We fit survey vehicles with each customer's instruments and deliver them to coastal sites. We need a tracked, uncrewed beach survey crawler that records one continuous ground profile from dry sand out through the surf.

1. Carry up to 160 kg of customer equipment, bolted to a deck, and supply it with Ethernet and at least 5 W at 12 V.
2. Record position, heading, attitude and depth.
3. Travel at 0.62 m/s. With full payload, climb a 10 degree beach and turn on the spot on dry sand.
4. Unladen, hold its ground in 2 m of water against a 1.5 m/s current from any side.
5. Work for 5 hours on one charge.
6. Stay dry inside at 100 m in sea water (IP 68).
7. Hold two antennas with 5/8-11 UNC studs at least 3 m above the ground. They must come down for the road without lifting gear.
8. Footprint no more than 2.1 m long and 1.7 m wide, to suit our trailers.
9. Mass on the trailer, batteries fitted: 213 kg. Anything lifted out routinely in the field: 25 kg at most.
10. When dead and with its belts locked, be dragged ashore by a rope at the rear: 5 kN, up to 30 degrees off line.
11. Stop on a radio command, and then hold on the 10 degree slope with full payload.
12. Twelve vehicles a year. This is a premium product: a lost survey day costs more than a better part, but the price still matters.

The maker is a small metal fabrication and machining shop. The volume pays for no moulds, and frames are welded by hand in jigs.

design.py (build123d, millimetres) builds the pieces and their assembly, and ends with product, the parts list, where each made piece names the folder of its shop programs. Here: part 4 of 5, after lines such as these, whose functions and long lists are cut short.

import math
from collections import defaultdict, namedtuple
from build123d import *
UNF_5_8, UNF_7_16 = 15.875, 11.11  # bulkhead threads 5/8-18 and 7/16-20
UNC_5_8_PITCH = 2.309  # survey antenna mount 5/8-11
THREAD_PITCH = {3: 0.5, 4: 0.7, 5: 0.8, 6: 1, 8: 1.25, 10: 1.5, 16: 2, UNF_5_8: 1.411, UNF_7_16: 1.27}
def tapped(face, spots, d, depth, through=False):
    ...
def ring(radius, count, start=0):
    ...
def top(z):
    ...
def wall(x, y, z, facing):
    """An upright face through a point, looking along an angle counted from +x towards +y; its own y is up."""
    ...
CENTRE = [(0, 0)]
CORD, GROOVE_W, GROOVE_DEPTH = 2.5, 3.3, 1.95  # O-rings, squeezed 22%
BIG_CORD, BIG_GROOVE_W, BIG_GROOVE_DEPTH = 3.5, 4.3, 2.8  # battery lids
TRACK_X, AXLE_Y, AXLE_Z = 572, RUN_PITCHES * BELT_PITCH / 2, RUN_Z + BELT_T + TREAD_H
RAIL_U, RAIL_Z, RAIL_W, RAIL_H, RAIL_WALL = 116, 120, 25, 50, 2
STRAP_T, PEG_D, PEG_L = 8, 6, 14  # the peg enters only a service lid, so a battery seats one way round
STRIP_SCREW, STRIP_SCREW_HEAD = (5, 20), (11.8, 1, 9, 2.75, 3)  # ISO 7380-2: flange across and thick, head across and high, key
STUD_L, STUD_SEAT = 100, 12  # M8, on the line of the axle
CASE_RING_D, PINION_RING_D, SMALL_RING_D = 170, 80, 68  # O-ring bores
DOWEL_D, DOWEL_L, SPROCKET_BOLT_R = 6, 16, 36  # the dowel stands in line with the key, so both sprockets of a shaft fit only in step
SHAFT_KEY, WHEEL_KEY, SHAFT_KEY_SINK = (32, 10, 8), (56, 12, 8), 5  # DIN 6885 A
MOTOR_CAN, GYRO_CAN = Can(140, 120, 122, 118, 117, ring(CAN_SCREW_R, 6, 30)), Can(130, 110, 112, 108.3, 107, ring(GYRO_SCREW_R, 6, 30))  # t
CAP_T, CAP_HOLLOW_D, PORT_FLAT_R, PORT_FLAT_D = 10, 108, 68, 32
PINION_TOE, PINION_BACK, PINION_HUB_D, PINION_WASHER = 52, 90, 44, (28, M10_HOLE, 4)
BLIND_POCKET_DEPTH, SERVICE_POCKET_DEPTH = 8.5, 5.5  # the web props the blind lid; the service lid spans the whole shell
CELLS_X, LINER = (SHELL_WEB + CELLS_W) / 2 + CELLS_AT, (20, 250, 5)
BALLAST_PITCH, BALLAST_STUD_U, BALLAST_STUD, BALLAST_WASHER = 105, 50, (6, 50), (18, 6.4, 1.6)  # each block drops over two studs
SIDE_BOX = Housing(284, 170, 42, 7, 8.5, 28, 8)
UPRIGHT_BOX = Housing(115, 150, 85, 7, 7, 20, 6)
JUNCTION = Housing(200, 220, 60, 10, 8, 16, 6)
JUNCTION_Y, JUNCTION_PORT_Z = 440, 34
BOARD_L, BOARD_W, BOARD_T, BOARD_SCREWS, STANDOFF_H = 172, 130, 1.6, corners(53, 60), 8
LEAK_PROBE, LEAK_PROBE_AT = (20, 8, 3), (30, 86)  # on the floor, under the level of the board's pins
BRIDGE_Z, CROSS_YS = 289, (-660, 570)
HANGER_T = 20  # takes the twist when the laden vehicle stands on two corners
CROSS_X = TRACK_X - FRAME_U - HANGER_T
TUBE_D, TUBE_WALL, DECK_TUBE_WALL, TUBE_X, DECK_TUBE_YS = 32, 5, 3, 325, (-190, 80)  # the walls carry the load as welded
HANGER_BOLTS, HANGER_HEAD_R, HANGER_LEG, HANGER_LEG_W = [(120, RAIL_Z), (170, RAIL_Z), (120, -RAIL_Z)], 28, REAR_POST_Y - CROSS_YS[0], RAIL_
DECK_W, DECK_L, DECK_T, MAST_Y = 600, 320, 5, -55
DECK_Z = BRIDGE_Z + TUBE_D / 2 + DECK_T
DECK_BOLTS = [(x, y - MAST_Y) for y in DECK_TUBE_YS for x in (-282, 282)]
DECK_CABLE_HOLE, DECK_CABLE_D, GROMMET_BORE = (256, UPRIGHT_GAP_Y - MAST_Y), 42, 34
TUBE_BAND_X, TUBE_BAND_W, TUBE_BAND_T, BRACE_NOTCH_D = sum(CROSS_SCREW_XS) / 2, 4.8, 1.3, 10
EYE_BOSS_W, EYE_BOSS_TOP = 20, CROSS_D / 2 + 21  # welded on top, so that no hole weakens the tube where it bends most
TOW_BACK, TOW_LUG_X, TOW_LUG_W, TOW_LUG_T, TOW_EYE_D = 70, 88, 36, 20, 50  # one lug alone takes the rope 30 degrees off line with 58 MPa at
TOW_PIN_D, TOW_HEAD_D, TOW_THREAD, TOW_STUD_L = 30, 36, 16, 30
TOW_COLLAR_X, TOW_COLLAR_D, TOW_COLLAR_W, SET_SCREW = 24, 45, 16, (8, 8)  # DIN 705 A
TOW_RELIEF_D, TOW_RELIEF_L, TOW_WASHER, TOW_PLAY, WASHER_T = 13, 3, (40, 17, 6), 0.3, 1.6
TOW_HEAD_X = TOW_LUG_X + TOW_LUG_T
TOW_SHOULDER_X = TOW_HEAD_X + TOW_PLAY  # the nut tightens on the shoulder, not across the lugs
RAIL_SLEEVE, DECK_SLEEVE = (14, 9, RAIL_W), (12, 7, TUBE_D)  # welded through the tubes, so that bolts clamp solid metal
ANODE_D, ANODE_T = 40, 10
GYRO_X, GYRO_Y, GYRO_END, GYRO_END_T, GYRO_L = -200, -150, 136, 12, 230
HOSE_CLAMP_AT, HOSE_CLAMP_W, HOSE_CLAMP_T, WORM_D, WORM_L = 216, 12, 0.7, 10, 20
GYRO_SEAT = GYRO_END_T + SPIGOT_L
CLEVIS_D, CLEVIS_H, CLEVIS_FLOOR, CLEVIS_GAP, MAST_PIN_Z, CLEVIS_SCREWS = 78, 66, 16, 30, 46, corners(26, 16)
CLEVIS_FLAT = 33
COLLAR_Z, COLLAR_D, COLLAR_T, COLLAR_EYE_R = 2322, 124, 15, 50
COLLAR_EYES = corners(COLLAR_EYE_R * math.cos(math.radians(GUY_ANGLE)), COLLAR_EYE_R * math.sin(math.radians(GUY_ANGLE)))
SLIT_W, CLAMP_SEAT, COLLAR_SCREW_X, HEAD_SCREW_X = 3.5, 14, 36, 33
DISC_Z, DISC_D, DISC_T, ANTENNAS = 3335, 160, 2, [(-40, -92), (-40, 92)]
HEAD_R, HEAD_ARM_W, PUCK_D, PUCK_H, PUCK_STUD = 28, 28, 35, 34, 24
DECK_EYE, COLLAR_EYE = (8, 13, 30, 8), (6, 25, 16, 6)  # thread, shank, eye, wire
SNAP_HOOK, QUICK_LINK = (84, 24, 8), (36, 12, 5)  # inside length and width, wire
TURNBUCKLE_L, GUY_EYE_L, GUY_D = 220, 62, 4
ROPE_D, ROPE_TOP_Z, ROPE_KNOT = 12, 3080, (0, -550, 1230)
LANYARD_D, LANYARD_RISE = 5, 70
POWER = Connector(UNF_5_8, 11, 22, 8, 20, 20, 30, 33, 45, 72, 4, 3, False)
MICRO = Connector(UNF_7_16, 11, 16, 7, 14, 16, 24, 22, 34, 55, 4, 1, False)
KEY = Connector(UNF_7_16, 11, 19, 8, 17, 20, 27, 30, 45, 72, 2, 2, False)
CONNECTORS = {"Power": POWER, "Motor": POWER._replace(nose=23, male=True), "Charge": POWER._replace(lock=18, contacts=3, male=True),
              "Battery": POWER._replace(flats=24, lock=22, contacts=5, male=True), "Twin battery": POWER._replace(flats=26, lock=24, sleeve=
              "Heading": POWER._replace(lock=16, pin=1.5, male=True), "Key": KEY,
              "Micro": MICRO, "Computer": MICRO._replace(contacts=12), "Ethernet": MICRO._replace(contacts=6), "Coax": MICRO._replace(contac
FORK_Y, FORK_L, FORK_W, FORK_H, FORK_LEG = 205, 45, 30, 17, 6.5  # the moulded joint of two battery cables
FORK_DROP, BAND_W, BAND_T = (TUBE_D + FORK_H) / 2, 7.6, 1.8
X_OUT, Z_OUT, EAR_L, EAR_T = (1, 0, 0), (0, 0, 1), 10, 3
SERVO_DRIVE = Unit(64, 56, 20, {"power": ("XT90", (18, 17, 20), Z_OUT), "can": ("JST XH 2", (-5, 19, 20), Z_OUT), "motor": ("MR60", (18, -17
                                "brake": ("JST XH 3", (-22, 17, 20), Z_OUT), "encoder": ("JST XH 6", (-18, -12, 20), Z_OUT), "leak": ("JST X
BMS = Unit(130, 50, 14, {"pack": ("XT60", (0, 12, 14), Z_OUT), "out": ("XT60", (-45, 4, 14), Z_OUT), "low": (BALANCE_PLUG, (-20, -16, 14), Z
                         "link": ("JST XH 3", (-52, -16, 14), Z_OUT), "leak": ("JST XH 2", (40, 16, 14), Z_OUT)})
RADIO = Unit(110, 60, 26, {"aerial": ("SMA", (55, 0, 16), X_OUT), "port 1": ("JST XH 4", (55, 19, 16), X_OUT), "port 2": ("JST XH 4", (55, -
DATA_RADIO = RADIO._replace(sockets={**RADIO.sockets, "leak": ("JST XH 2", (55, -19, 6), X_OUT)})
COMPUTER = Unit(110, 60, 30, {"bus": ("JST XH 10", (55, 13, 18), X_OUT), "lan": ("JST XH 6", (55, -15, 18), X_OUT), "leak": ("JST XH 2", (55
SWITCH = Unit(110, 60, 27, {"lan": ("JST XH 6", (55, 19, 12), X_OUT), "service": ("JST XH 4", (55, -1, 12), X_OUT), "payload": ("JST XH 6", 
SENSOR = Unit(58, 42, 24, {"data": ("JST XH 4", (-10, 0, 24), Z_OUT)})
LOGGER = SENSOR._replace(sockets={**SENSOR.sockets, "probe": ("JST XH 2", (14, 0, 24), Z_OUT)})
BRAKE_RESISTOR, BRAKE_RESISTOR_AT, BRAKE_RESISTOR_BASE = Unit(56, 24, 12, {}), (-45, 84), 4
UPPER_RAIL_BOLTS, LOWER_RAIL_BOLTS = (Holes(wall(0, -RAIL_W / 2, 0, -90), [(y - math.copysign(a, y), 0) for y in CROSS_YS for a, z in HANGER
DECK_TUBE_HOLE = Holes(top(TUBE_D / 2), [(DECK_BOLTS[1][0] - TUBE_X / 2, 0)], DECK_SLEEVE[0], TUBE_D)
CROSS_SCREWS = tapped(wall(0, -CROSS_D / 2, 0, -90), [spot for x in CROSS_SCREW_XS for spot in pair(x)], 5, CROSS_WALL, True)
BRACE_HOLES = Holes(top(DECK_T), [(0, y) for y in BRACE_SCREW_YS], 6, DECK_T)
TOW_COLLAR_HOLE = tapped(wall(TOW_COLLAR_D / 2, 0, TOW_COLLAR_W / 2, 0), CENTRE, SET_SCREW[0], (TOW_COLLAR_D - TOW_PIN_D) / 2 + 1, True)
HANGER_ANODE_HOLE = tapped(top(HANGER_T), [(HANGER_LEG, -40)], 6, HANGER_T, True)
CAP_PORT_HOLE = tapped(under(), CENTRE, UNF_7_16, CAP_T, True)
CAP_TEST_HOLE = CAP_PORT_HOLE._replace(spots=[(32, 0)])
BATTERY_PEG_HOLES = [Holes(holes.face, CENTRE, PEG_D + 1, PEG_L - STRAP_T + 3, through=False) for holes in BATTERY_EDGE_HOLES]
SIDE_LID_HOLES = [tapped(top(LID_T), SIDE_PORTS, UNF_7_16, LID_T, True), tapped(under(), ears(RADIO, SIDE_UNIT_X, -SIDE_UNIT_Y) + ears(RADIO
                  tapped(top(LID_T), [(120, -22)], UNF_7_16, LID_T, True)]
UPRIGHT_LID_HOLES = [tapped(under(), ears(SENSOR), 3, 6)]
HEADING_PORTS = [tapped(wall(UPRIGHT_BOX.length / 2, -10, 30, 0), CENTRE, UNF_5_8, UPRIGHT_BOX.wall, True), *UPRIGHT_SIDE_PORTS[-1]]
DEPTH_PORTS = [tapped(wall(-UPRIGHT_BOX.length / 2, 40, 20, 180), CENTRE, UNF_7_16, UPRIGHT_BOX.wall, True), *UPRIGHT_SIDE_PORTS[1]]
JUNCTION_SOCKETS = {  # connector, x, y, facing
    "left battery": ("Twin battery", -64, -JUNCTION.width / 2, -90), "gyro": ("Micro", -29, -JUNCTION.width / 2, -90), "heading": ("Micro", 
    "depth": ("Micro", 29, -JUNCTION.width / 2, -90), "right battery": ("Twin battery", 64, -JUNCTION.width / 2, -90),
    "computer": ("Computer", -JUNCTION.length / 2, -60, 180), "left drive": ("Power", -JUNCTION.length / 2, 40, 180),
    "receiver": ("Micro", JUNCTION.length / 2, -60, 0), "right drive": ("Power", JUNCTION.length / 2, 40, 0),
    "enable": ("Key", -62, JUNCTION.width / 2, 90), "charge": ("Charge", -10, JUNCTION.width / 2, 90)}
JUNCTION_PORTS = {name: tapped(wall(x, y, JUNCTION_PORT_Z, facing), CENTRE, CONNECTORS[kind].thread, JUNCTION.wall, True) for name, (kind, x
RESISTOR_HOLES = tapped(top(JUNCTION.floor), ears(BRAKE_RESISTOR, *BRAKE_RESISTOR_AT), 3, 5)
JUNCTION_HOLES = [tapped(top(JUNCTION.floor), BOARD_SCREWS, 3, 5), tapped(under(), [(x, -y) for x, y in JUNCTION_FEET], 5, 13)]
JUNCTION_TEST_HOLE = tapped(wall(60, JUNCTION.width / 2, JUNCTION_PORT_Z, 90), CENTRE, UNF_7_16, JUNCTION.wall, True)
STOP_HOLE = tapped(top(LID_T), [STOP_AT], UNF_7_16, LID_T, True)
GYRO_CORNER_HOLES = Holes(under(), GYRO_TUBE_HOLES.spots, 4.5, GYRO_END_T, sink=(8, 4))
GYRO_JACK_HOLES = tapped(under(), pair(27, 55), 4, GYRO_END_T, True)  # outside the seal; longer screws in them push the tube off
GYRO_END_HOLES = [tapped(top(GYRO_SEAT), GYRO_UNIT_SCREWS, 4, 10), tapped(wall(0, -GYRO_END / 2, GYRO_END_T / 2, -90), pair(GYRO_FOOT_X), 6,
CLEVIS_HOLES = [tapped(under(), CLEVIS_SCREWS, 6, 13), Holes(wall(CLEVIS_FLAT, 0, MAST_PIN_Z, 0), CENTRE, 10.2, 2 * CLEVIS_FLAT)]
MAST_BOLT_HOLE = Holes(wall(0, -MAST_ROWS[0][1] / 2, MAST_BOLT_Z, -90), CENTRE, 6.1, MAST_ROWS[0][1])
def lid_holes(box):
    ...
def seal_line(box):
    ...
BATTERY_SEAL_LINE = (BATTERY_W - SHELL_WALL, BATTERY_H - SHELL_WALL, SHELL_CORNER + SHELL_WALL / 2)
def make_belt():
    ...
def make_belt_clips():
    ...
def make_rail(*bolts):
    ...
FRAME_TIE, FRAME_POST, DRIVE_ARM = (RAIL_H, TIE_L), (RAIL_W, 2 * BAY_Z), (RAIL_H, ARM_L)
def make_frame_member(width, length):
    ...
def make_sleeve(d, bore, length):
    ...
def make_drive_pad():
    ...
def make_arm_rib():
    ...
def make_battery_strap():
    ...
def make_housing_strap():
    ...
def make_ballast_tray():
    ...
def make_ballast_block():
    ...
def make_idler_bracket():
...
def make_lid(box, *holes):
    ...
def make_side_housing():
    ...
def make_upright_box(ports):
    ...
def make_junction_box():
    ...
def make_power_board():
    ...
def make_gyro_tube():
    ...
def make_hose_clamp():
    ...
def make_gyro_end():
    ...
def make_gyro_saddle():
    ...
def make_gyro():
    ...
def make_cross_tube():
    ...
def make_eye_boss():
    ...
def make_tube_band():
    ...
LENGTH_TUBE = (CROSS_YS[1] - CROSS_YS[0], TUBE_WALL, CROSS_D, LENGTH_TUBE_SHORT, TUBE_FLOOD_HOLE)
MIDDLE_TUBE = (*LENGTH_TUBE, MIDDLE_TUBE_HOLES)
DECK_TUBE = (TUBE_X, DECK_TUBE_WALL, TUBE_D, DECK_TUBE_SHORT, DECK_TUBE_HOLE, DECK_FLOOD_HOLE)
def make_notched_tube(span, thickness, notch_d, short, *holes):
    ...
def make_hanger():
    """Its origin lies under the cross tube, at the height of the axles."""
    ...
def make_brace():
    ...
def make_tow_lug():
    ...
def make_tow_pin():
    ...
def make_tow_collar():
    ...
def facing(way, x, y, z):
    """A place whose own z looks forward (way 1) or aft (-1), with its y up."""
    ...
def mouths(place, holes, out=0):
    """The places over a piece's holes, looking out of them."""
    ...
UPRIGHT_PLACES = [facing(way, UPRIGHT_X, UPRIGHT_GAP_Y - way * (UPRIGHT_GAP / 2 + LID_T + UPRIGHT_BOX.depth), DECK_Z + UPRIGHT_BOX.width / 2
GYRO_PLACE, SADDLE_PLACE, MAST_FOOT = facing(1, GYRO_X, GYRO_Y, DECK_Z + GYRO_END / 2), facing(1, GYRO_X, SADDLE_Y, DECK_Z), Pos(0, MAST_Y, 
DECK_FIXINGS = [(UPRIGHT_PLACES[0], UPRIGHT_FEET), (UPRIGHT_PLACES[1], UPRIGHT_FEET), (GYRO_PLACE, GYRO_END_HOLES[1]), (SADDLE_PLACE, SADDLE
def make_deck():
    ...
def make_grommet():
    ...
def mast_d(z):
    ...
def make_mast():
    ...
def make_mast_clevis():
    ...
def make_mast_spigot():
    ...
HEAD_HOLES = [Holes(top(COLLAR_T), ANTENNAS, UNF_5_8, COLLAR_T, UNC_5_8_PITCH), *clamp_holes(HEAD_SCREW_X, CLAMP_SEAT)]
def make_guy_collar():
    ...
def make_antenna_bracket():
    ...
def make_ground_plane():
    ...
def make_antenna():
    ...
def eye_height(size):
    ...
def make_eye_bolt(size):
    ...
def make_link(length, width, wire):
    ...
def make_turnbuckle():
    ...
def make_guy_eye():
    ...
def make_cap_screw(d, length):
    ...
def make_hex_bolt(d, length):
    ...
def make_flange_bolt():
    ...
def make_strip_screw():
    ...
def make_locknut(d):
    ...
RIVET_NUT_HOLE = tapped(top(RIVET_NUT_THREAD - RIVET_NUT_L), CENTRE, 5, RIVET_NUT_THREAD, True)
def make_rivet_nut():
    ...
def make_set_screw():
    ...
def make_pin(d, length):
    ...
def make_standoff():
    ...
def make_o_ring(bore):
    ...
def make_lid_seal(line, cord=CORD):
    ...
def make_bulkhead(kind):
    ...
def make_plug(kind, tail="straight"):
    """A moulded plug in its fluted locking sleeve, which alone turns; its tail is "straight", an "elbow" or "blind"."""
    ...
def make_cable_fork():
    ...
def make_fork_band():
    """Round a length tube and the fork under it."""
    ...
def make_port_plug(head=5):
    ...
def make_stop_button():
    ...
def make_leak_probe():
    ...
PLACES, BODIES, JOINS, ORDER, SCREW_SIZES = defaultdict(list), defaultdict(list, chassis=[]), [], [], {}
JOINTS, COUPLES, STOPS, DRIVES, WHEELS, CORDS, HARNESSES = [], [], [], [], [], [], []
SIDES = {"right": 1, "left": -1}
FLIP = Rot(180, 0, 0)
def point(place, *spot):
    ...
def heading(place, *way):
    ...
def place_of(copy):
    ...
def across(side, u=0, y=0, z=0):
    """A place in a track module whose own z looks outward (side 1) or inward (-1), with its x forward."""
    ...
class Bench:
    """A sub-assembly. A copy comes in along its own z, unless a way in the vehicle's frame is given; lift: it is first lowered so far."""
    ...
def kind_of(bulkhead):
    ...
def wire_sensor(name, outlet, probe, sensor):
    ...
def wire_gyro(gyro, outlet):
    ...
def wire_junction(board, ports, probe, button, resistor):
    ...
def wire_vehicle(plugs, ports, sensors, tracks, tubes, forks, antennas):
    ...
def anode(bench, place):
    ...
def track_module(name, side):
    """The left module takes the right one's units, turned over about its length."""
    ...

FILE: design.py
def bridge():
    """TIG welded in a jig that holds the hangers by their bolt holes."""
    # It is used as welded, which bears 110 MPa. The ballast rides in the track modules, and loads it only where the ground twists the vehicle.
    bench, middle = Bench("bridge"), sum(CROSS_YS) / 2
    cross, tubes, hangers = [bench.put("Cross tube", Pos(0, CROSS_YS[0], BRIDGE_Z))], {}, []
    rungs = []
    for k in (-1, 0, 1):
        tubes[k] = bench.put("Length tube" if k else "Middle tube", Pos(k * TUBE_X, middle, BRIDGE_Z) * Rot(0, 0, 90), way=(1, 0, 0), join=("weld", cross[0], *rungs))
        if k < 1:
            rungs = bench.put("Deck tube", *[Pos((k + 0.5) * TUBE_X, y, BRIDGE_Z) * Rot(0, 0, 180 * k) for y in DECK_TUBE_YS], way=(1, 0, 0), join=("weld", tubes[k]))
            for rung in rungs:
                bench.sleeves("Deck sleeve", rung, DECK_TUBE_HOLE)
    cross.append(bench.put("Cross tube", Pos(0, CROSS_YS[1], BRIDGE_Z) * Rot(0, 0, 180), way=(0, 1, 0), join=("weld", *tubes.values())))
    for tube, y, turned in zip(cross, CROSS_YS, (0, 180)):
        bench.put("Eye boss", *[wall(x - EYE_BOSS_W / 2, y, BRIDGE_Z, 0).location for x in (-TUBE_X, TUBE_X)], way=(0, 0, 1), join=("weld", tube))
        bench.put("Brace", Pos(0, y, DECK_Z - DECK_T) * Rot(0, 0, turned), join=("weld", tube, tubes[0]))
        for side in (1, -1):
            hangers.append((side, wall(side * (CROSS_X + HANGER_T / 2), y, AXLE_Z, turned).location * Pos(0, 0, -HANGER_T / 2)))
            bench.put("Hanger", hangers[-1][1], way=(side, 0, 0), join=("weld", tube))
    bench.put("Tow lug", *[wall(x, CROSS_YS[0], BRIDGE_Z, 0).location for x in (-TOW_HEAD_X, TOW_LUG_X)], way=(0, -1, 0), join=("weld", cross[0]))
    bench.screw(5, 10, mouths(place_of("Brace-1"), BRACE_HOLES))
    bench.screw(5, 10, [place for tube in cross for place in mouths(place_of(tube), CROSS_SCREWS)])  # fixings for the cable clips of towed gear
    return bench, tubes, hangers


def upright_box(name, place, sensor_piece, ports, kind, plug_piece):
    bench, cover, lid = Bench(f"{name.lower()} unit"), Bench(f"{name.lower()} lid"), place * Pos(0, 0, UPRIGHT_BOX.depth)
    bench.put(f"{name} box", place)
    probe = bench.put(plug_piece, *mouths(place, ports[1]), travel=30)
    bench.vent(place, ports[2])
    outlet = bench.bulkhead(kind, place, ports[0])
    bench.seal("Upright box O-ring", lid)
    cover.put("Upright box lid", lid)
    sensor = cover.put(sensor_piece, lid * FLIP)
    cover.screw(3, 8, mouths(lid, UPRIGHT_LID_HOLES[0], EAR_T))
    bench.take(cover, heading(lid, 0, 0, 1), 50)
    bench.screw(4, 16, mouths(lid, lid_holes(UPRIGHT_BOX)))
    wire_sensor(name, outlet, probe, sensor)
    return bench, outlet


def gyro_housing():
    bench, front, tube = Bench("gyro housing"), Bench("gyro cap"), GYRO_PLACE * Pos(0, 0, GYRO_END_T)
    cap = tube * Pos(0, 0, GYRO_L + CAP_T) * FLIP
    bench.put("Gyro end plate", GYRO_PLACE)
    bench.spigot_seal("Gyro O-ring", tube)
    gyro = bench.put("Fibre-optic gyro", GYRO_PLACE * Pos(0, 0, GYRO_SEAT))
    bench.screw(4, 16, mouths(GYRO_PLACE, GYRO_END_HOLES[0], 8))
    barrel = bench.put("Gyro tube", tube, travel=120)
    bench.screw(4, 20, mouths(GYRO_PLACE, GYRO_CORNER_HOLES))
    bench.put("Hose clamp", tube * Pos(0, 0, HOSE_CLAMP_AT), travel=40, join=("clamp", barrel))
    bench.screw(4, 10, mouths(GYRO_PLACE, GYRO_JACK_HOLES))
    front.put("Gyro cap", cap)
    front.spigot_seal("Gyro O-ring", cap * Pos(0, 0, CAP_T))
    front.vent(cap, CAP_TEST_HOLE)
    outlet = front.bulkhead("Micro", cap, CAP_PORT_HOLE)
    bench.take(front, (0, 1, 0), 40)
    bench.screw(4, 20, [cap * FLIP * Pos(x, y) for x, y in GYRO_CAN.screws])
    wire_gyro(gyro, outlet)
    return bench, outlet


def junction():
    bench, place = Bench("junction"), Pos(0, JUNCTION_Y, DECK_Z)
    lid = place * Pos(0, 0, JUNCTION.depth)
    box = bench.put("Junction box", place)
    resistor = bench.put("Braking resistor", place * Pos(*BRAKE_RESISTOR_AT, JUNCTION.floor))
    bench.screw(3, 8, mouths(place, RESISTOR_HOLES, BRAKE_RESISTOR_BASE))
    bench.put("Standoff", *mouths(place, JUNCTION_HOLES[0]))
    board = bench.put("Power board", place * Pos(0, 0, JUNCTION.floor + STANDOFF_H))
    bench.screw(3, 6, mouths(place, JUNCTION_HOLES[0], STANDOFF_H + BOARD_T))
    probe = bench.put("Leak probe", place * Pos(*LEAK_PROBE_AT, JUNCTION.floor), join=("glue", box))
    bench.vent(place, JUNCTION_TEST_HOLE)
    ports = {name: bench.bulkhead(JUNCTION_SOCKETS[name][0], place, holes) for name, holes in JUNCTION_PORTS.items()}
    bench.seal("Junction O-ring", lid)
    cover = Bench("junction lid")
    cover.put("Junction lid", lid)
    button = cover.put("Stop button", *mouths(lid, STOP_HOLE))
    bench.take(cover, (0, 0, 1), 50)
    bench.screw(4, 16, mouths(lid, lid_holes(JUNCTION)))
    wire_junction(board, ports, probe, button, resistor)
    return bench, ports, mouths(place, JUNCTION_HOLES[1], DECK_T)


def guy_lines():
    """For each guy: the places of its deck eye and collar eye, and places on its line at both eyes' centres, looking at each other."""
    for (x, y), (cx, cy) in zip([(-TUBE_X, CROSS_YS[0]), (TUBE_X, CROSS_YS[0]), (TUBE_X, CROSS_YS[1]), (-TUBE_X, CROSS_YS[1])], COLLAR_EYES):
        bearing = Rot(0, 0, math.degrees(math.atan2(MAST_Y + cy - y, cx - x)))
        low, high = Pos(x, y, BRIDGE_Z + EYE_BOSS_TOP) * bearing, Pos(cx, MAST_Y + cy, COLLAR_Z) * bearing * FLIP
        a, b = (low * Pos(0, 0, eye_height(DECK_EYE))).position, (high * Pos(0, 0, eye_height(COLLAR_EYE))).position
        level = (b - a).cross(Vector(0, 0, 1))
        yield low, high, Plane(a, x_dir=level, z_dir=b - a).location, Plane(b, x_dir=level, z_dir=a - b).location


def mast():
    bench, ring_group = Bench("mast"), Bench("guy collar")
    spigot = bench.put("Mast spigot", MAST_FOOT)
    bench.put("Mast", MAST_FOOT, travel=140)
    bench.screw(6, 60, mouths(MAST_FOOT, MAST_BOLT_HOLE))
    bench.put("Locknut M6", *mouths(MAST_FOOT * Rot(0, 0, 180), MAST_BOLT_HOLE), travel=20)
    collar, head = Pos(0, MAST_Y, COLLAR_Z), Pos(0, MAST_Y, DISC_Z - COLLAR_T)
    ring_group.put("Guy collar", collar, join=("clamp", "Mast-1"))
    eyes = [high for _, high, _, _ in guy_lines()]
    ring_group.put("Collar eye bolt", *eyes)
    ring_group.put("Locknut M6", *[eye * FLIP * Pos(0, 0, COLLAR_T) for eye in eyes])
    bench.take(ring_group, (0, 0, 1), 1150)
    bench.screw(6, 25, [collar * facing(-1, COLLAR_SCREW_X, -CLAMP_SEAT, COLLAR_T / 2)])
    bench.put("Antenna bracket", head, join=("clamp", "Mast-1"))
    bench.screw(6, 25, [head * facing(-1, HEAD_SCREW_X, -CLAMP_SEAT, COLLAR_T / 2)])
    bench.put("Ground plane", *mouths(head, HEAD_HOLES[0]))
    return bench, [bench.put(piece, place) for piece, place in zip(("Antenna", "Radio antenna"), mouths(head, HEAD_HOLES[0], DISC_T))]


def cord(d, finish, spots):
    spots = [Vector(s) for s in spots]
    ways = [((b - here).normalized() if b != here else Vector()) + ((here - a).normalized() if a != here else Vector()) for a, here, b in zip([spots[0], *spots], spots, [*spots[1:], spots[-1]])]
    CORDS.append({"d": d, "finish": finish, "through": [["chassis", [round(v, 1) for v in s], [round(v, 3) for v in w.normalized()]] for s, w in zip(spots, ways)]})


def coil(place, radius, rise, turns, start=0, steps=8):
    """Points on a helix about a place's z; negative turns run clockwise."""
    count = round(abs(turns) * steps)
    return [point(place * Rot(0, 0, start + 360 * turns * k / count), radius, 0, rise * k / count) for k in range(count + 1)]


def rig(bench):
    for _, _, foot, head in guy_lines():
        eye, collar_eye = (f"{piece}-{len(PLACES['Turnbuckle']) + 1}" for piece in ("Deck eye bolt", "Collar eye bolt"))
        ends = []
        for place, last, chain in ((foot * Pos(0, 0, DECK_EYE[2] / 2), eye, [("Snap hook", SNAP_HOOK[0]), ("Turnbuckle", TURNBUCKLE_L), ("Guy eye", GUY_EYE_L)]),
                                   (head * Pos(0, 0, COLLAR_EYE[2] / 2), collar_eye, [("Quick link", QUICK_LINK[0]), ("Guy eye", GUY_EYE_L)])):
            for piece, length in chain:
                last = bench.put(piece, place, travel=20, join=("linked", last))
                place = place * Pos(0, 0, length) * Rot(0, 0, 90)
            ends.append(place.position)
        cord(GUY_D, "stainless steel", ends)  # tensioned to 400 N; its eyes are swaged on through turnbuckle and link
    pin, knot = Vector(0, CROSS_YS[0] - TOW_BACK, BRIDGE_Z), Vector(ROPE_KNOT)
    hitch = coil(Pos(0, MAST_Y, ROPE_TOP_Z), (mast_d(ROPE_TOP_Z) + ROPE_D) / 2, 3.5 * ROPE_D, 3.5)
    cord(ROPE_D, "#e0301c rubber", [*coil(Pos(pin) * Rot(0, 90, 0) * Pos(0, 0, -1.5 * ROPE_D), (TOW_PIN_D + ROPE_D) / 2, 2 * ROPE_D, 2, 90), pin + (0, 16, 60), knot + (0, -10, -50), knot, knot + (0, 13, 50),
                                   (12, MAST_Y - 48, ROPE_TOP_Z - 90), (20, MAST_Y - 24, ROPE_TOP_Z - 16), *hitch, (-24, MAST_Y - 32, ROPE_TOP_Z + 20), (-24, MAST_Y - 50, ROPE_TOP_Z - 60),
                                   knot + (-ROPE_D, 16, 70), *coil(Pos(knot), ROPE_D, -2 * ROPE_D, 2, 180),
                                   *[knot + spot for spot in [(-50, 0, -60), (-100, 0, -130), (-112, 0, -195), (-85, 0, -212), (-50, 0, -160), (-26, 0, -60), (-30, -12, -50), (-34, -14, -150)]]])
    cord(ROPE_D + 5, "black rubber", [pin + (0, 14, 36), pin + (0, 22, 96)])  # the whipping of its splice
    cord(ROPE_D / 2, "black rubber", coil(Pos(knot), 1.75 * ROPE_D, -2 * ROPE_D, 4, 180))  # the seizing over its knot
    lanyard, clear = Pos(0, MAST_Y, ROPE_TOP_Z + 4 * ROPE_D), (mast_d(ROPE_TOP_Z) + LANYARD_D) / 2  # a loop that leans on the mast from the top of the hitch
    cord(LANYARD_D, "#e0301c rubber", [point(lanyard, 1.7 * x, y, LANYARD_RISE * (1 - y / clear) / 2) for x, y in (2 * ring(clear, 12, -90))[:13]])


def vehicle():
    bench = Bench("vehicle")
    frame, tubes, hangers = bridge()
    bench.take(frame, (0, 0, 1), 0)
    pin = Pos(0, CROSS_YS[0] - TOW_BACK, BRIDGE_Z)
    collars = bench.put("Tow collar", *[pin * across(side, TOW_COLLAR_X) * Rot(0, 0, 180) for side in (1, -1)], way=(0, -1, 0))  # they keep the rope in the middle
    bench.put("Tow pin", pin * across(1), travel=280)
    bench.put("Washer M16", pin * across(-1, TOW_SHOULDER_X), travel=30)
    bench.put("Locknut M16", pin * across(-1, TOW_SHOULDER_X + TOW_WASHER[2]), travel=30)
    bench.put("Set screw", *[place for copy in collars for place in mouths(place_of(copy), TOW_COLLAR_HOLE, SET_SCREW[1] - (TOW_COLLAR_D - TOW_PIN_D + TOW_PLAY) / 2)], travel=20)
    bench.put("Deck eye bolt", *[low for low, _, _, _ in guy_lines()])
    for k, y in enumerate(CROSS_YS, 1):
        bench.put("Tube band", *[wall(x, y, BRIDGE_Z, 0).location for x in (-TUBE_BAND_X, TUBE_BAND_X)], way="wound", join=("tie", f"Cross tube-{k}"))
    deck, plate = Bench("deck"), Pos(0, MAST_Y, DECK_Z - DECK_T)
    deck.put("Deck plate", plate)
    deck.put("Grommet", plate * Pos(*DECK_CABLE_HOLE), way="opened")  # a closed ring, folded into its hole
    deck.put("Mast clevis", MAST_FOOT)
    deck.screw(6, 16, mouths(*DECK_FIXINGS[4], DECK_T))
    deck.put("Gyro saddle", SADDLE_PLACE, way=(0, 0, 1))
    deck.screw(5, 16, mouths(*DECK_FIXINGS[3], DECK_T))
    sensors = {}
    units = {"heading": upright_box("Heading", UPRIGHT_PLACES[0], "Heading sensor", HEADING_PORTS, "Heading", "Vent plug"), "depth": upright_box("Depth", UPRIGHT_PLACES[1], "Depth logger", DEPTH_PORTS, "Micro", "Pressure sensor"), "gyro": gyro_housing()}
    for (name, (unit, sensors[name])), (place, holes) in zip(units.items(), DECK_FIXINGS):
        deck.take(unit, (0, 0, 1), 170)
        deck.screw(holes.d, 16, mouths(place, holes, DECK_T))
    bench.take(deck, (0, 0, 1), 60)
    bench.screw(6, 50, [plate * Pos(x, y, DECK_T) for x, y in DECK_BOLTS])
    bench.put("Locknut M6", *[plate * Pos(x, y, -TUBE_D) * FLIP for x, y in DECK_BOLTS], travel=30)
    box, ports, feet = junction()
    bench.take(box, (0, 0, 1), 60)
    bench.screw(5, 16, feet)
    tracks = {}
    for name, side in SIDES.items():
        module, tracks[name] = track_module(name, side)
        bench.take(module, (side, 0, 0), 100)
        bolts = [wall(side * (CROSS_X - WASHER_T), *point(place, *spot)[1:], 90 + 90 * side).location for s, place in hangers if s == side for spot in HANGER_BOLTS]
        nuts = [bolt * FLIP * Pos(0, 0, HANGER_T + RAIL_W + 2 * WASHER_T) for bolt in bolts]
        bench.put("Insulating washer", *[bolt * Pos(0, 0, -WASHER_T) for bolt in bolts], travel=20)
        bench.screw(8, 60, bolts)
        bench.put("Insulating washer", *[nut * Pos(0, 0, -WASHER_T) for nut in nuts], travel=20)
        bench.put("Locknut M8", *nuts, travel=20)
    for side, place in hangers:
        anode(bench, wall(side * CROSS_X, *point(place, *HANGER_ANODE_HOLE.spots[0])[1:], 90 + 90 * side).location)
    pole, antennas = mast()
    bench.take(pole, (0, 0, 1), 160)
    bench.screw(10, 80, mouths(MAST_FOOT, CLEVIS_HOLES[1]), lift=200)
    bench.put("Locknut M10", MAST_FOOT * wall(-CLEVIS_FLAT, 0, MAST_PIN_Z, 180).location, travel=20)
    rig(bench)
    plugs = {}
    blind = {ports["enable"]: "Enable plug", ports["charge"]: "Charge port cap", **dict.fromkeys(tracks["left"]["housing"][1:], "Ethernet port cap")}
    elbows = [outlet for track in tracks.values() for outlet in track["batteries"]]
    inlets = [track["drive"] for track in tracks.values()]
    for port in [*ports.values(), *sensors.values(), *elbows, *inlets, *[p for track in tracks.values() for p in track["housing"]]]:
        plugs[port] = bench.put(blind.get(port, f"{kind_of(port)} plug"), place_of(port), travel=180 if port in inlets else 24 + 6 * CONNECTORS[kind_of(port)].male, lift=200 * (port == sensors["heading"]))
    forks = {}
    for name, side in SIDES.items():
        axis = facing(1, side * TUBE_X, FORK_Y, BRIDGE_Z)
        forks[name] = bench.put("Cable fork", axis * Pos(0, -FORK_DROP), way=(0, 0, -1), travel=30)
        bench.put("Fork band", *[axis * Pos(0, 0, k * FORK_L / 4) for k in (1, 3)], way="wound", join=("tie", tubes[side], forks[name]))
    wire_vehicle(plugs, ports, sensors, tracks, tubes, forks, antennas)
    ORDER.extend(bench.steps)


def copies(piece, shape):
    return [place * shape for place in PLACES[piece]]


if __name__ == "__main__":
    vehicle()
    assembly = Compound(children=[
        *copies("Outer rail", make_rail()),  # Outer rail
        *copies("Upper inner rail", make_rail(UPPER_RAIL_BOLTS)),  # Upper inner rail
        *copies("Lower inner rail", make_rail(LOWER_RAIL_BOLTS)),  # Lower inner rail
        *copies("Frame tie", make_frame_member(*FRAME_TIE)),  # Frame tie
        *copies("Frame post", make_frame_member(*FRAME_POST)),  # Frame post
        *copies("Drive arm", make_frame_member(*DRIVE_ARM)),  # Drive arm
        *copies("Drive pad", make_drive_pad()),  # Drive pad
        *copies("Arm rib", make_arm_rib()),  # Arm rib
        *copies("Battery strap", make_battery_strap()),  # Battery strap
        *copies("Housing strap", make_housing_strap()),  # Housing strap
        *copies("Ballast tray", make_ballast_tray()),  # Ballast tray

        *copies("Idler bracket", make_idler_bracket()),  # Idler bracket
        *copies("Idler strut", make_idler_strut()),  # Idler strut
        *copies("Tension lug", make_tension_lug()),  # Tension lug
        *copies("Rail sleeve", make_sleeve(*RAIL_SLEEVE)),  # Rail sleeve
        *copies("Slide strip", make_slide_strip()),  # Slide strip
        *copies("Idler wheel", make_idler_wheel()),  # Idler wheel
        *copies("Idler axle", make_idler_axle()),  # Idler axle
        *copies("Idler hub", make_idler_hub()),  # Idler hub
        *copies("Outer spacer", make_spacer()),  # Outer spacer
        *copies("Tension block", make_tension_block()),  # Tension block
        *copies("Gear case", make_gear_case()),  # Gear case
        *copies("Bearing cover", make_bearing_cover()),  # Bearing cover
        *copies("Seal cartridge", make_seal_cartridge()),  # Seal cartridge
        *copies("Drive shaft", make_drive_shaft()),  # Drive shaft
        *copies("Sprocket hub", make_sprocket_hub()),  # Sprocket hub
        *copies("Sprocket", make_sprocket()),  # Sprocket
        *copies("Sprocket sleeve", make_sprocket_sleeve()),  # Sprocket sleeve
        *copies("End washer", make_end_washer()),  # End washer
        *copies("Reducer plate", make_reducer_plate()),  # Reducer plate
        *copies("Motor can", make_motor_can()),  # Motor can
        *copies("Can cap", make_can_cap()),  # Can cap
        *copies("Battery shell", make_battery_shell()),  # Battery shell
        *copies("Battery blind lid", make_battery_lid(BLIND_POCKET_DEPTH)),  # Battery blind lid
        *copies("Battery service lid", make_battery_lid(SERVICE_POCKET_DEPTH, *BATTERY_PEG_HOLES)),  # Battery service lid
        *copies("Battery panel", make_battery_panel()),  # Battery panel
        *copies("Cell pad", make_cell_pad(END_PAD)),  # Cell pad
        *copies("Cell liner", make_cell_pad(LINER)),  # Cell liner
        *copies("Side housing", make_side_housing()),  # Side housing
        *copies("Side housing lid", make_lid(SIDE_BOX, *SIDE_LID_HOLES)),  # Side housing lid
        *copies("Heading box", make_upright_box(HEADING_PORTS)),  # Heading box
        *copies("Depth box", make_upright_box(DEPTH_PORTS)),  # Depth box
        *copies("Upright box lid", make_lid(UPRIGHT_BOX, *UPRIGHT_LID_HOLES)),  # Upright box lid
        *copies("Junction box", make_junction_box()),  # Junction box
        *copies("Junction lid", make_lid(JUNCTION, STOP_HOLE)),  # Junction lid
        *copies("Power board", make_power_board()),  # Power board
        *copies("Gyro tube", make_gyro_tube()),  # Gyro tube
        *copies("Gyro end plate", make_gyro_end()),  # Gyro end plate
        *copies("Gyro cap", make_gyro_cap()),  # Gyro cap
        *copies("Gyro saddle", make_gyro_saddle()),  # Gyro saddle
        *copies("Cross tube", make_cross_tube()),  # Cross tube
        *copies("Length tube", make_notched_tube(*LENGTH_TUBE)),  # Length tube
        *copies("Middle tube", make_notched_tube(*MIDDLE_TUBE)),  # Middle tube
        *copies("Deck tube", make_notched_tube(*DECK_TUBE)),  # Deck tube
        *copies("Hanger", make_hanger()),  # Hanger
        *copies("Brace", make_brace()),  # Brace
        *copies("Eye boss", make_eye_boss()),  # Eye boss
        *copies("Deck sleeve", make_sleeve(*DECK_SLEEVE)),  # Deck sleeve
        *copies("Tow lug", make_tow_lug()),  # Tow lug
        *copies("Tow pin", make_tow_pin()),  # Tow pin
        *copies("Deck plate", make_deck()),  # Deck plate
        *copies("Mast clevis", make_mast_clevis()),  # Mast clevis
        *copies("Mast spigot", make_mast_spigot()),  # Mast spigot
        *copies("Guy collar", make_guy_collar()),  # Guy collar
        *copies("Antenna bracket", make_antenna_bracket()),  # Antenna bracket
        *copies("Ground plane", make_ground_plane()),  # Ground plane
        *copies("Track belt", make_belt()),  # Track belt
        *copies("Track belt clips", make_belt_clips()),  # Track belt clips
        *copies("Motor stator", make_motor_stator()),  # Motor stator
        *copies("Motor rotor", make_motor_rotor()),  # Motor rotor
        *copies("Reducer case", make_reducer_case()),  # Reducer case
        *copies("Reducer carrier", make_reducer_carrier()),  # Reducer carrier
        *copies("Reducer sun", make_reducer_sun()),  # Reducer sun
        *copies("Bevel wheel", make_bevel_wheel()),  # Bevel wheel
        *copies("Bevel pinion", make_bevel_pinion()),  # Bevel pinion
        *copies("Bearing inner ring", make_bearing_inner()),  # Bearing inner ring
        *copies("Bearing outer ring", make_bearing_outer()),  # Bearing outer ring
        *copies("Lip seal", make_lip_seal()),  # Lip seal
        *copies("Mud seal", make_mud_seal()),  # Mud seal
        *copies("Wear sleeve", make_wear_sleeve()),  # Wear sleeve
        *copies("Hub seal", make_hub_seal()),  # Hub seal
        *copies("Shaft key", make_key(*SHAFT_KEY)),  # Shaft key
        *copies("Wheel key", make_key(*WHEEL_KEY)),  # Wheel key
        *copies("Pinion washer", make_disc(*PINION_WASHER)),  # Pinion washer
        *copies("Sprocket dowel", make_pin(DOWEL_D, DOWEL_L)),  # Sprocket dowel
        *copies("Idler bush", make_idler_bush()),  # Idler bush
        *copies("Servo drive", make_unit(SERVO_DRIVE)),  # Servo drive
        *copies("Cell module", make_cell_module()),  # Cell module
        *copies("Pack fuse", make_pack_fuse()),  # Pack fuse
        *copies("Fuse post", make_fuse_post()),  # Fuse post
        *copies("Cell link", make_cell_link()),  # Cell link
        *copies("Battery peg", make_pin(PEG_D, PEG_L)),  # Battery peg
        *copies("Battery manager", make_unit(BMS)),  # Battery manager
        *copies("Satellite receiver", make_unit(RADIO)),  # Satellite receiver
        *copies("Data radio", make_unit(DATA_RADIO)),  # Data radio
        *copies("Navigation computer", make_unit(COMPUTER)),  # Navigation computer
        *copies("Ethernet switch", make_unit(SWITCH)),  # Ethernet switch
        *copies("Heading sensor", make_unit(SENSOR)),  # Heading sensor
        *copies("Depth logger", make_unit(LOGGER)),  # Depth logger
        *copies("Fibre-optic gyro", make_gyro()),  # Fibre-optic gyro
        *copies("Pressure sensor", make_port_plug()),  # Pressure sensor
        *copies("Vent plug", make_port_plug()),  # Vent plug
        *copies("Relief valve", make_port_plug(14)),  # Relief valve
        *copies("Stop button", make_stop_button()),  # Stop button
        *copies("Leak probe", make_leak_probe()),  # Leak probe
        *copies("Braking resistor", make_unit(BRAKE_RESISTOR, BRAKE_RESISTOR_BASE)),  # Braking resistor
        *copies("Antenna", make_antenna()),  # Antenna
        *copies("Radio antenna", make_antenna()),  # Radio antenna
        *copies("Mast", make_mast()),  # Mast
        *copies("Power bulkhead", make_bulkhead("Power")),  # Power bulkhead
        *copies("Motor bulkhead", make_bulkhead("Motor")),  # Motor bulkhead
        *copies("Charge bulkhead", make_bulkhead("Charge")),  # Charge bulkhead
        *copies("Battery bulkhead", make_bulkhead("Battery")),  # Battery bulkhead
        *copies("Twin battery bulkhead", make_bulkhead("Twin battery")),  # Twin battery bulkhead
        *copies("Heading bulkhead", make_bulkhead("Heading")),  # Heading bulkhead
        *copies("Key bulkhead", make_bulkhead("Key")),  # Key bulkhead
        *copies("Micro bulkhead", make_bulkhead("Micro")),  # Micro bulkhead
        *copies("Computer bulkhead", make_bulkhead("Computer")),  # Computer bulkhead
        *copies("Ethernet bulkhead", make_bulkhead("Ethernet")),  # Ethernet bulkhead
        *copies("Coax bulkhead", make_bulkhead("Coax")),  # Coax bulkhead
        *copies("Cable fork", make_cable_fork()),  # Cable fork
        *copies("Fork band", make_fork_band()),  # Fork band
        *copies("Tube band", make_tube_band()),  # Tube band
        *copies("Hose clamp", make_hose_clamp()),  # Hose clamp
        *copies("Tow collar", make_tow_collar()),  # Tow collar
        *copies("Power plug", make_plug("Power")),  # Power plug
        *copies("Motor plug", make_plug("Motor")),  # Motor plug
        *copies("Twin battery plug", make_plug("Twin battery")),  # Twin battery plug
        *copies("Heading plug", make_plug("Heading")),  # Heading plug
        *copies("Micro plug", make_plug("Micro")),  # Micro plug
        *copies("Computer plug", make_plug("Computer")),  # Computer plug
        *copies("Coax plug", make_plug("Coax")),  # Coax plug
        *copies("Battery plug", make_plug("Battery", "elbow")),  # Battery plug
        *copies("Enable plug", make_plug("Key", "blind")),  # Enable plug
        *copies("Charge port cap", make_plug("Charge", "blind")),  # Charge port cap
        *copies("Ethernet port cap", make_plug("Ethernet", "blind")),  # Ethernet port cap
        *copies("Case O-ring", make_o_ring(CASE_RING_D)),  # Case O-ring
        *copies("Pinion O-ring", make_o_ring(PINION_RING_D)),  # Pinion O-ring
        *copies("Small O-ring", make_o_ring(SMALL_RING_D)),  # Small O-ring
        *copies("Can O-ring", make_o_ring(MOTOR_CAN.ring + 0.5)),  # Can O-ring
        *copies("Gyro O-ring", make_o_ring(GYRO_CAN.ring + 0.5)),  # Gyro O-ring
        *copies("Battery O-ring", make_lid_seal(BATTERY_SEAL_LINE, BIG_CORD)),  # Battery O-ring
        *copies("Side housing O-ring", make_lid_seal(seal_line(SIDE_BOX))),  # Side housing O-ring
        *copies("Upright box O-ring", make_lid_seal(seal_line(UPRIGHT_BOX))),  # Upright box O-ring
        *copies("Junction O-ring", make_lid_seal(seal_line(JUNCTION))),  # Junction O-ring
        *copies("Grommet", make_grommet()),  # Grommet
        *copies("Anode", make_disc(ANODE_D, 6.6, ANODE_T)),  # Anode
        *copies("Ballast block", make_ballast_block()),  # Ballast block
        *copies("Ballast stud", make_pin(*BALLAST_STUD)),  # Ballast stud
        *copies("Ballast washer", make_disc(*BALLAST_WASHER)),  # Ballast washer
        *copies("Deck eye bolt", make_eye_bolt(DECK_EYE)),  # Deck eye bolt
        *copies("Collar eye bolt", make_eye_bolt(COLLAR_EYE)),  # Collar eye bolt
        *copies("Snap hook", make_link(*SNAP_HOOK)),  # Snap hook
        *copies("Quick link", make_link(*QUICK_LINK)),  # Quick link
        *copies("Turnbuckle", make_turnbuckle()),  # Turnbuckle
        *copies("Guy eye", make_guy_eye()),  # Guy eye
        *copies("Standoff", make_standoff()),  # Standoff
        *copies("Reducer screw", make_cap_screw(5, 16)),  # Reducer screw
        *copies("Sprocket bolt", make_flange_bolt()),  # Sprocket bolt
        *copies("Strip screw", make_strip_screw()),  # Strip screw
        *copies("Axle bolt", make_hex_bolt(10, 55)),  # Axle bolt
        *copies("Tension screw", make_pin(8, STUD_L)),  # Tension screw
        *copies("Rivet nut", make_rivet_nut()),  # Rivet nut
        *copies("Washer M16", make_disc(*TOW_WASHER)),  # Washer M16
        *copies("Set screw", make_set_screw()),  # Set screw
        *copies("Insulating washer", make_disc(16, 8.4, WASHER_T)),  # Insulating washer
        *copies("Locknut M6", make_locknut(6)),  # Locknut M6
        *copies("Locknut M8", make_locknut(8)),  # Locknut M8
        *copies("Locknut M10", make_locknut(10)),  # Locknut M10
        *copies("Locknut M16", make_locknut(16)),  # Locknut M16
        *copies("Screw M3x6", make_cap_screw(3, 6)),  # Screw M3x6
        *copies("Screw M3x8", make_cap_screw(3, 8)),  # Screw M3x8
        *copies("Screw M3x10", make_cap_screw(3, 10)),  # Screw M3x10
        *copies("Screw M4x10", make_cap_screw(4, 10)),  # Screw M4x10
        *copies("Screw M4x16", make_cap_screw(4, 16)),  # Screw M4x16
        *copies("Screw M4x20", make_cap_screw(4, 20)),  # Screw M4x20
        *copies("Screw M5x10", make_cap_screw(5, 10)),  # Screw M5x10
        *copies("Screw M5x16", make_cap_screw(5, 16)),  # Screw M5x16
        *copies("Screw M5x20", make_cap_screw(5, 20)),  # Screw M5x20
        *copies("Screw M6x10", make_cap_screw(6, 10)),  # Screw M6x10
        *copies("Screw M6x16", make_cap_screw(6, 16)),  # Screw M6x16
        *copies("Screw M6x20", make_cap_screw(6, 20)),  # Screw M6x20
        *copies("Screw M6x25", make_cap_screw(6, 25)),  # Screw M6x25
        *copies("Screw M6x30", make_cap_screw(6, 30)),  # Screw M6x30
        *copies("Screw M6x50", make_cap_screw(6, 50)),  # Screw M6x50
        *copies("Screw M6x60", make_cap_screw(6, 60)),  # Screw M6x60
        *copies("Screw M8x20", make_cap_screw(8, 20)),  # Screw M8x20
        *copies("Screw M8x60", make_cap_screw(8, 60)),  # Screw M8x60
        *copies("Screw M10x25", make_cap_screw(10, 25)),  # Screw M10x25
        *copies("Screw M10x30", make_cap_screw(10, 30)),  # Screw M10x30
        *copies("Screw M10x80", make_cap_screw(10, 80)),  # Screw M10x80
    ])

    AL, A4, HDPE, ACETAL = "aluminium 6061-T6", "stainless steel 316", "HDPE", "acetal (POM)"
    DARK, BRONZED, PALE, GREY, BLUE = (f"{shade} anodised" for shade in ("#35332f", "#6b5c42", "#c4b9a4", "#b4bac6", "#4673b4"))
    BRIGHT, STEEL, BLACK, RED = "aluminium", "stainless steel", "black plastic", "#d8201c plastic"
    BELT = "snowmobile track belt 15 x 159 inches, 3 inch pitch, fully clipped"
    MOTOR = "brushless servo motor NEMA 34, 48 V 1000 W, 3.2 N m at 3000 rpm, with encoder and spring-applied brake 3.2 N m"
    REDUCER = "planetary gearbox NEMA 34, 32:1, 110 N m, 176 peak, keyed input, output splined DIN 5480 W25 x 1.25 x 18 on taper rollers for 7 kN side load"
    BEARING = "ball bearing 6207-2RS, 35 x 72 x 17"

    def made(folder, material, finish):
        return {"folder": folder, "material": material, "finish": finish}

    def bought(name, material, finish, grams, **more):
        return {"bought": name, "material": material, "finish": finish, "grams": grams, **more}

    def fastener(name):
        return {"bought": name, "material": A4, "finish": STEEL}  # grade A4-70; every screw in a tapped hole has threadlocker, which isn't listed

    def stud(d, length, pitch=None):
        return {"male": True, "d": d, "pitch": pitch or THREAD_PITCH[d], "from": [0, 0, 0], "to": [0, 0, -length]}

    def threads(holes):
        return [{"male": False, "d": holes.d, "pitch": holes.pitch, "from": point(m, 0, 0, 0), "to": point(m, 0, 0, -holes.depth)} for m in mouths(Pos(), holes)]

    def lock_thread(size, male):
        return {"male": male, "d": size.lock, "pitch": 1.5, "from": [0, 0, size.hex_h + 1], "to": [0, 0, size.lock_end if male else size.nose]}

    def insert(size, pins):
        return "coaxial" if size.contacts == 1 else f"{size.contacts} {'male' if pins else 'female'} contacts" + ", 600 V 25 A" * (size.pin == POWER.pin)

    def bulkhead(size):  # each bulkhead's and port plug's own O-ring, under its hexagon, is undrawn
        thread, grams = ("5/8-18", 40) if size.thread == UNF_5_8 else ("7/16-20", 25 if size is KEY else 20)
        return bought(f"wet-mate bulkhead connector {thread}, shell {size.lock}, {insert(size, size.male)}, anodised aluminium body, with its seal", AL, "black rubber", grams,
                      threads=[stud(size.thread, size.stem), lock_thread(size, True)])

    def plug(name, kind):
        size = CONNECTORS[kind]
        return bought(f"wet-mate {name}, shell {size.lock}, {insert(size, not size.male)}", "acetal", *((BLACK, 18) if size.lock == MICRO.lock else (RED, 45)), threads=[lock_thread(size, False)])

    def o_ring(bore, cord_d=CORD):
        return {"bought": f"ORING {bore}x{cord_d}", "material": "rubber NBR"}

    def lid_ring(line, cord_d=CORD):
        girth = 2 * (line[0] + line[1]) - (8 - 2 * math.pi) * line[2]
        return bought(f"O-ring {girth / math.pi - cord_d:.0f} x {cord_d}, nbr", "rubber NBR", "black rubber", round(girth * cord_d ** 2 / 1000))

    product = {
        "name": "Tracked beach survey crawler",
        "yearly": 12,
        "pieces": {
            "Outer rail": made("outer_rail", AL, DARK),
            "Upper inner rail": made("upper_inner_rail", AL, DARK),
            "Lower inner rail": made("lower_inner_rail", AL, DARK),
            "Frame tie": made("frame_tie", AL, DARK),
            "Frame post": made("frame_post", AL, DARK),
            "Drive arm": made("drive_arm", AL, DARK),
            "Drive pad": made("drive_pad", AL, DARK),
            "Arm rib": made("arm_rib", AL, DARK),
            "Battery strap": made("battery_strap", AL, BRONZED),
            "Housing strap": made("housing_strap", AL, BRONZED),
            "Ballast tray": made("ballast_tray", AL, DARK),
            "Idler bracket": made("idler_bracket", AL, DARK),
            "Idler strut": made("idler_strut", AL, BRONZED),
            "Tension lug": made("tension_lug", AL, DARK),
            "Rail sleeve": made("rail_sleeve", AL, DARK),
            "Slide strip": made("slide_strip", HDPE, BLACK),
            "Idler wheel": made("idler_wheel", HDPE, BLACK),
            "Idler axle": made("idler_axle", A4, STEEL),
            "Idler hub": made("idler_hub", ACETAL, BLACK),
            "Outer spacer": made("outer_spacer", AL, DARK),
            "Tension block": made("tension_block", A4, STEEL),
            "Gear case": made("gear_case", AL, DARK),
            "Bearing cover": made("bearing_cover", AL, DARK),
            "Seal cartridge": made("seal_cartridge", AL, DARK),
            "Drive shaft": made("drive_shaft", A4, STEEL),
            "Sprocket hub": made("sprocket_hub", A4, STEEL),
            "Sprocket": made("sprocket", HDPE, BLACK),
            "Sprocket sleeve": made("sprocket_sleeve", A4, STEEL),
            "End washer": made("end_washer", A4, STEEL),
            "Reducer plate": made("reducer_plate", AL, DARK),
            "Motor can": made("motor_can", AL, DARK),
            "Can cap": made("can_cap", AL, DARK),
            "Battery shell": made("battery_shell", AL, PALE),
            "Battery blind lid": made("battery_blind_lid", AL, PALE),
            "Battery service lid": made("battery_service_lid", AL, PALE),
            "Battery panel": made("battery_panel", ACETAL, "white plastic"),
            "Cell pad": made("cell_pad", "foam", "black rubber"),
            "Cell liner": made("cell_liner", "foam", "black rubber"),
            "Side housing": made("side_housing", AL, PALE),
            "Side housing lid": made("side_housing_lid", AL, PALE),
            "Heading box": made("heading_box", AL, GREY),
            "Depth box": made("depth_box", AL, GREY),
            "Upright box lid": made("upright_box_lid", AL, GREY),
            "Junction box": made("junction_box", AL, BLUE),
            "Junction lid": made("junction_lid", AL, BLUE),
            "Power board": made("power_board", "FR4", "green plastic"),
            "Gyro tube": made("gyro_tube", ACETAL, BLACK),
            "Gyro end plate": made("gyro_end_plate", AL, GREY),
            "Gyro cap": made("gyro_cap", AL, BRIGHT),
            "Gyro saddle": made("gyro_saddle", ACETAL, BLACK),
            "Cross tube": made("cross_tube", AL, BRIGHT),
            "Length tube": made("length_tube", AL, BRIGHT),
            "Middle tube": made("middle_tube", AL, BRIGHT),
            "Deck tube": made("deck_tube", AL, BRIGHT),
            "Hanger": made("hanger", AL, BRONZED),
            "Brace": made("brace", AL, BRIGHT),
            "Eye boss": made("eye_boss", AL, BRIGHT),
            "Deck sleeve": made("deck_sleeve", AL, BRIGHT),
            "Tow lug": made("tow_lug", AL, BRIGHT),
            "Tow pin": made("tow_pin", AL, BRIGHT),
            "Deck plate": made("deck_plate", AL, BRIGHT),
            "Mast clevis": made("mast_clevis", AL, DARK),
            "Mast spigot": made("mast_spigot", ACETAL, "grey plastic"),
            "Guy collar": made("guy_collar", AL, BRIGHT),
            "Antenna bracket": made("antenna_bracket", AL, BRIGHT),
            "Ground plane": made("ground_plane", AL, BRIGHT),
            "Track belt": bought(BELT, "rubber", "black rubber", 19500),
            "Track belt clips": bought(BELT, "steel", "zinc steel", 1500, flexible=True),
            "Motor stator": bought(MOTOR, "steel", "black paint", 2700),
            "Motor rotor": bought(MOTOR, "steel", "bright steel", 900),
            "Reducer case": bought(REDUCER, "steel", "aluminium", 1800, threads=threads(MOTOR_SCREWS)),
            "Reducer carrier": bought(REDUCER, "steel", "bright steel", 990, threads=threads(CARRIER_HOLE)),
            "Reducer sun": bought(REDUCER, "steel", "bright steel", 170),
            "Bevel wheel": bought("stock bevel gear, module 4, 40 teeth, case-hardened, bore 40 H7 with keyway", "steel", "blackened steel", 2190),
            "Bevel pinion": bought("stock bevel pinion, module 4, 16 teeth, case-hardened, bore splined DIN 5480 N25 x 1.25 x 18", "steel", "blackened steel", 530),
            "Bearing inner ring": bought(BEARING, "steel", "bright steel", 140),
            "Bearing outer ring": bought(BEARING, "steel", "bright steel", 150),
            "Lip seal": bought("rotary shaft seal 40 x 52 x 7, pressure type for 10 bar, nbr", "rubber NBR", "black rubber", 18),
            "Mud seal": bought("triple-lip rotary shaft seal 40 x 52 x 7, nbr", "rubber NBR", "black rubber", 18),
            "Wear sleeve": bought("seal wear sleeve 35 x 40 x 20.5, stainless, with a ground chrome oxide face", A4, "dark grey paint", 45),
            "Hub seal": bought("rotary shaft seal 25 x 32 x 5, nbr", "rubber NBR", "black rubber", 3),
            "Shaft key": bought("parallel key DIN6885 A 10 x 8 x 32, stainless A4", A4, STEEL, 19),
            "Wheel key": bought("parallel key DIN6885 A 12 x 8 x 56, C45", "steel C45", "bright steel", 40),
            "Pinion washer": bought("hardened washer DIN 6340, 10.5 x 28 x 4", "steel", "blackened steel", 16),
            "Sprocket dowel": bought("dowel pin ISO 2338 6 x 16, stainless A4", A4, STEEL, 4),
            "Idler bush": bought("plain bush 25 x 28 x 30, underwater grade that does not swell", "filled PPS plastic with solid lubricant", "dark grey plastic", 6),
            "Servo drive": bought("servo drive 80 V 30 A, 60 A peak, CANopen, with brake output and leak input", AL, "black paint", 120),
            "Cell module": bought("LiFePO4 battery module, 8 cells, 25.6 V 40 Ah, with thermistor, 7.2 kg at most", "plastic", "#3a78c0 plastic", 6100, threads=threads(TERMINALS)),  # an estimate that holds only for pouch cells of 190 Wh/kg in bare frames; a stock module weighs 8 kg or more
            "Pack fuse": bought("bolt-tag fuse BS 88 LET, 150 V DC 20 A", "copper", "white plastic", 25),
            "Fuse post": bought("knurled flanged insert M6", "brass", "brass", 4, threads=threads(INSERT_HOLE)),
            "Cell link": bought("cell link, tinned copper, M6 at 30 centres", "copper", "zinc steel", 4),
            "Battery peg": bought("dowel pin ISO 2338 6 x 14, stainless A4", A4, STEEL, 3),
            "Battery manager": bought("battery management and protection unit (BMS) 16S, 51.2 V, limit 20 A, 30 A for 10 s, switching the plus, with CAN, enable and leak inputs", AL, "red paint", 140),
            "Satellite receiver": bought("RTK satellite receiver 12 V 2 W", AL, "aluminium", 170),
            "Data radio": bought("UHF data radio 915 MHz, 12 V 2 W, with alarm input", AL, "black paint", 170),  # its disc is half a wave across
            "Navigation computer": bought("navigation computer 12 V 5 W, CAN, two RS-485 ports and leak input", AL, "black paint", 200),
            "Ethernet switch": bought("Ethernet hub, three ports, 12 V 1 W, with a separate feed passed to one port", AL, "aluminium", 110),
            "Heading sensor": bought("attitude and heading sensor 12 V 0.6 W", AL, "orange paint", 70),
            "Depth logger": bought("pressure logger 12 V 0.3 W", AL, "black paint", 70),
            "Fibre-optic gyro": bought("fibre-optic gyro unit 12 V 5 W", AL, "aluminium", 700),
            "Pressure sensor": bought("flush pressure sensor 0 to 10 bar, 7/16-20", A4, STEEL, 16, threads=[stud(UNF_7_16, MICRO.stem)]),
            "Vent plug": bought("vacuum test and filler plug 7/16-20 with seal, anodised aluminium", AL, BRIGHT, 6, threads=[stud(UNF_7_16, MICRO.stem)]),
            "Relief valve": bought("subsea pressure relief valve 7/16-20, opens at 0.3 bar, with vacuum test port and seal, anodised aluminium", AL, DARK, 12, threads=[stud(UNF_7_16, MICRO.stem)]),
            "Stop button": bought("subsea stop button, latching, pressure balanced, normally closed, 24 V 3 A, 7/16-20 with seal", AL, BLACK, 20, threads=[stud(UNF_7_16, MICRO.stem)]),
            "Leak probe": bought("self-adhesive leak probe with lead", "plastic", "white plastic", 1),
            "Braking resistor": bought("thick-film braking resistor 2.2 ohm, with leads, for a heat sink", AL, "black paint", 45),  # 300 W on the junction's floor
            "Antenna": bought("GNSS L1/L2 puck antenna with 5/8-11 stud", "plastic", BLACK, 60, threads=[stud(UNF_5_8, PUCK_STUD, UNC_5_8_PITCH)]),
            "Radio antenna": bought("top-loaded puck antenna 902 to 928 MHz with 5/8-11 stud", "plastic", BLACK, 60, threads=[stud(UNF_5_8, PUCK_STUD, UNC_5_8_PITCH)]),
            "Mast": bought("windsurfing mast, carbon fibre, cut to 2950 and cross-drilled", "carbon fibre", "black paint", 1300),
            **{f"{kind} bulkhead": bulkhead(size) for kind, size in CONNECTORS.items()},
            "Cable fork": bought("moulded underwater Y splice, 7 cores to 5 + 5", "plastic", "black rubber", 25),
            "Fork band": bought("cable tie 7.6 x 200, weatherproof nylon band", "plastic", BLACK, 3, flexible=True),
            "Tube band": bought("cable tie 4.8 x 200, weatherproof nylon band", "plastic", BLACK, 1, flexible=True),
            "Hose clamp": bought("worm-drive hose clamp 120 to 140, 12 wide, stainless A4", A4, STEEL, 42),
            "Tow collar": bought("set collar 30 x 45 x 16, anodised aluminium", AL, BRIGHT, 36, threads=threads(TOW_COLLAR_HOLE)),
            **{f"{kind} plug": plug("cable plug", kind) for kind in ("Power", "Motor", "Twin battery", "Heading", "Micro", "Computer", "Coax")},
            "Battery plug": plug("elbow plug", "Battery"),
            "Enable plug": plug("shorting plug, the main switch key", "Key"),
            "Charge port cap": plug("dummy plug", "Charge"),
            "Ethernet port cap": plug("dummy plug", "Ethernet"),
            "Case O-ring": o_ring(CASE_RING_D),
            "Pinion O-ring": o_ring(PINION_RING_D),
            "Small O-ring": o_ring(SMALL_RING_D),
            "Can O-ring": o_ring(MOTOR_CAN.ring),
            "Gyro O-ring": o_ring(GYRO_CAN.ring),
            "Battery O-ring": lid_ring(BATTERY_SEAL_LINE, BIG_CORD),
            "Side housing O-ring": lid_ring(seal_line(SIDE_BOX)),
            "Upright box O-ring": lid_ring(seal_line(UPRIGHT_BOX)),
            "Junction O-ring": lid_ring(seal_line(JUNCTION)),
            "Grommet": bought("rubber grommet 34 in 42, for 5 mm plate", "rubber EPDM", "black rubber", 8),
            "Anode": bought("zinc disc anode 40 x 10", "zinc", "grey paint", 87),
            "Ballast block": bought("bolt-on lead ballast weight 10 kg, 200 x 100 x 45, epoxy-coated", "lead", "black paint", 10000),
            "Ballast stud": bought("stud bolt DIN 976 M6 x 50, stainless A4, with thread lock", A4, STEEL, 9, threads=[stud(*BALLAST_STUD)]),
            "Ballast washer": bought("insulating washer 6.4 x 18 x 1.6, glass-epoxy G10", "FR4", "#c8d2a0 plastic", 0.7),
            "Deck eye bolt": bought("shoulder eye bolt M8 x 13, stainless A4", A4, STEEL, 60, threads=[stud(*DECK_EYE[:2])]),
            "Collar eye bolt": bought("shoulder eye bolt M6 x 25, stainless A4", A4, STEEL, 25, threads=[stud(*COLLAR_EYE[:2])]),
            "Snap hook": bought("snap hook 100 x 8 with screw gate, stainless A4", A4, STEEL, 100),
            "Quick link": bought("quick link 5 mm, stainless A4", A4, STEEL, 20),
            "Turnbuckle": bought("turnbuckle M6, eye and eye, stainless A4", A4, STEEL, 130),
            "Guy eye": bought("thimble eye with swaged sleeve, on 4 mm wire rope", A4, STEEL, 30),
            "Standoff": bought("male-female hexagon standoff M3 x 8 + 4", "brass", "brass", 2, threads=[stud(3, 4), *threads(tapped(top(STANDOFF_H), CENTRE, 3, 6))]),
            "Reducer screw": {"bought": "ISO4762 M5x16 12.9", "material": "steel", "finish": "blackened steel"},
            "Sprocket bolt": bought("hex flange bolt M8 x 25, stainless A4, DIN 6921", A4, STEEL, 18, threads=[stud(8, 25)]),
            "Strip screw": bought("flanged button head socket screw M5 x 20, stainless A4, ISO 7380-2, with thread lock", A4, STEEL, 4, threads=[stud(*STRIP_SCREW)]),
            "Axle bolt": fastener("ISO4017 M10x55"),
            "Tension screw": bought("stud bolt DIN 976 M8 x 100, stainless A4", A4, STEEL, 32, threads=[stud(8, STUD_L)]),
            "Rivet nut": bought("blind rivet nut M5, flat head, sheet 0.5-3, stainless A4", A4, STEEL, 2, set=True, threads=threads(RIVET_NUT_HOLE)),
            "Washer M16": bought("heavy washer DIN 7349, 17 x 40 x 6, stainless A4", A4, STEEL, 49),
            "Set screw": fastener("ISO4026 M8x8"),
            "Insulating washer": bought("insulating washer 8.4 x 16 x 1.6, glass-epoxy G10", "FR4", "#c8d2a0 plastic", 0.4),
            "Locknut M6": fastener("ISO7040 M6"),
            "Locknut M8": fastener("ISO7040 M8"),
            "Locknut M10": fastener("ISO7040 M10"),
            "Locknut M16": fastener("ISO7040 M16"),
            **{name: fastener(size) for name, size in SCREW_SIZES.items()},
        },
        "bodies": {**BODIES, "chassis": ["Cross tube-1"]},
        "joins": JOINS,
        "joints": JOINTS,
        "stops": STOPS,
        "couples": COUPLES,
        "drives": DRIVES,
        "rolls": {"along": [0, 1, 0], "wheels": WHEELS},
        "tools": [{"on": "Deck plate-1", "at": [0, MAST_Y, DECK_Z], "payload_kg": 160}],
        "carries": [{"on": ["Deck plate-1"], "newtons": 1600}],
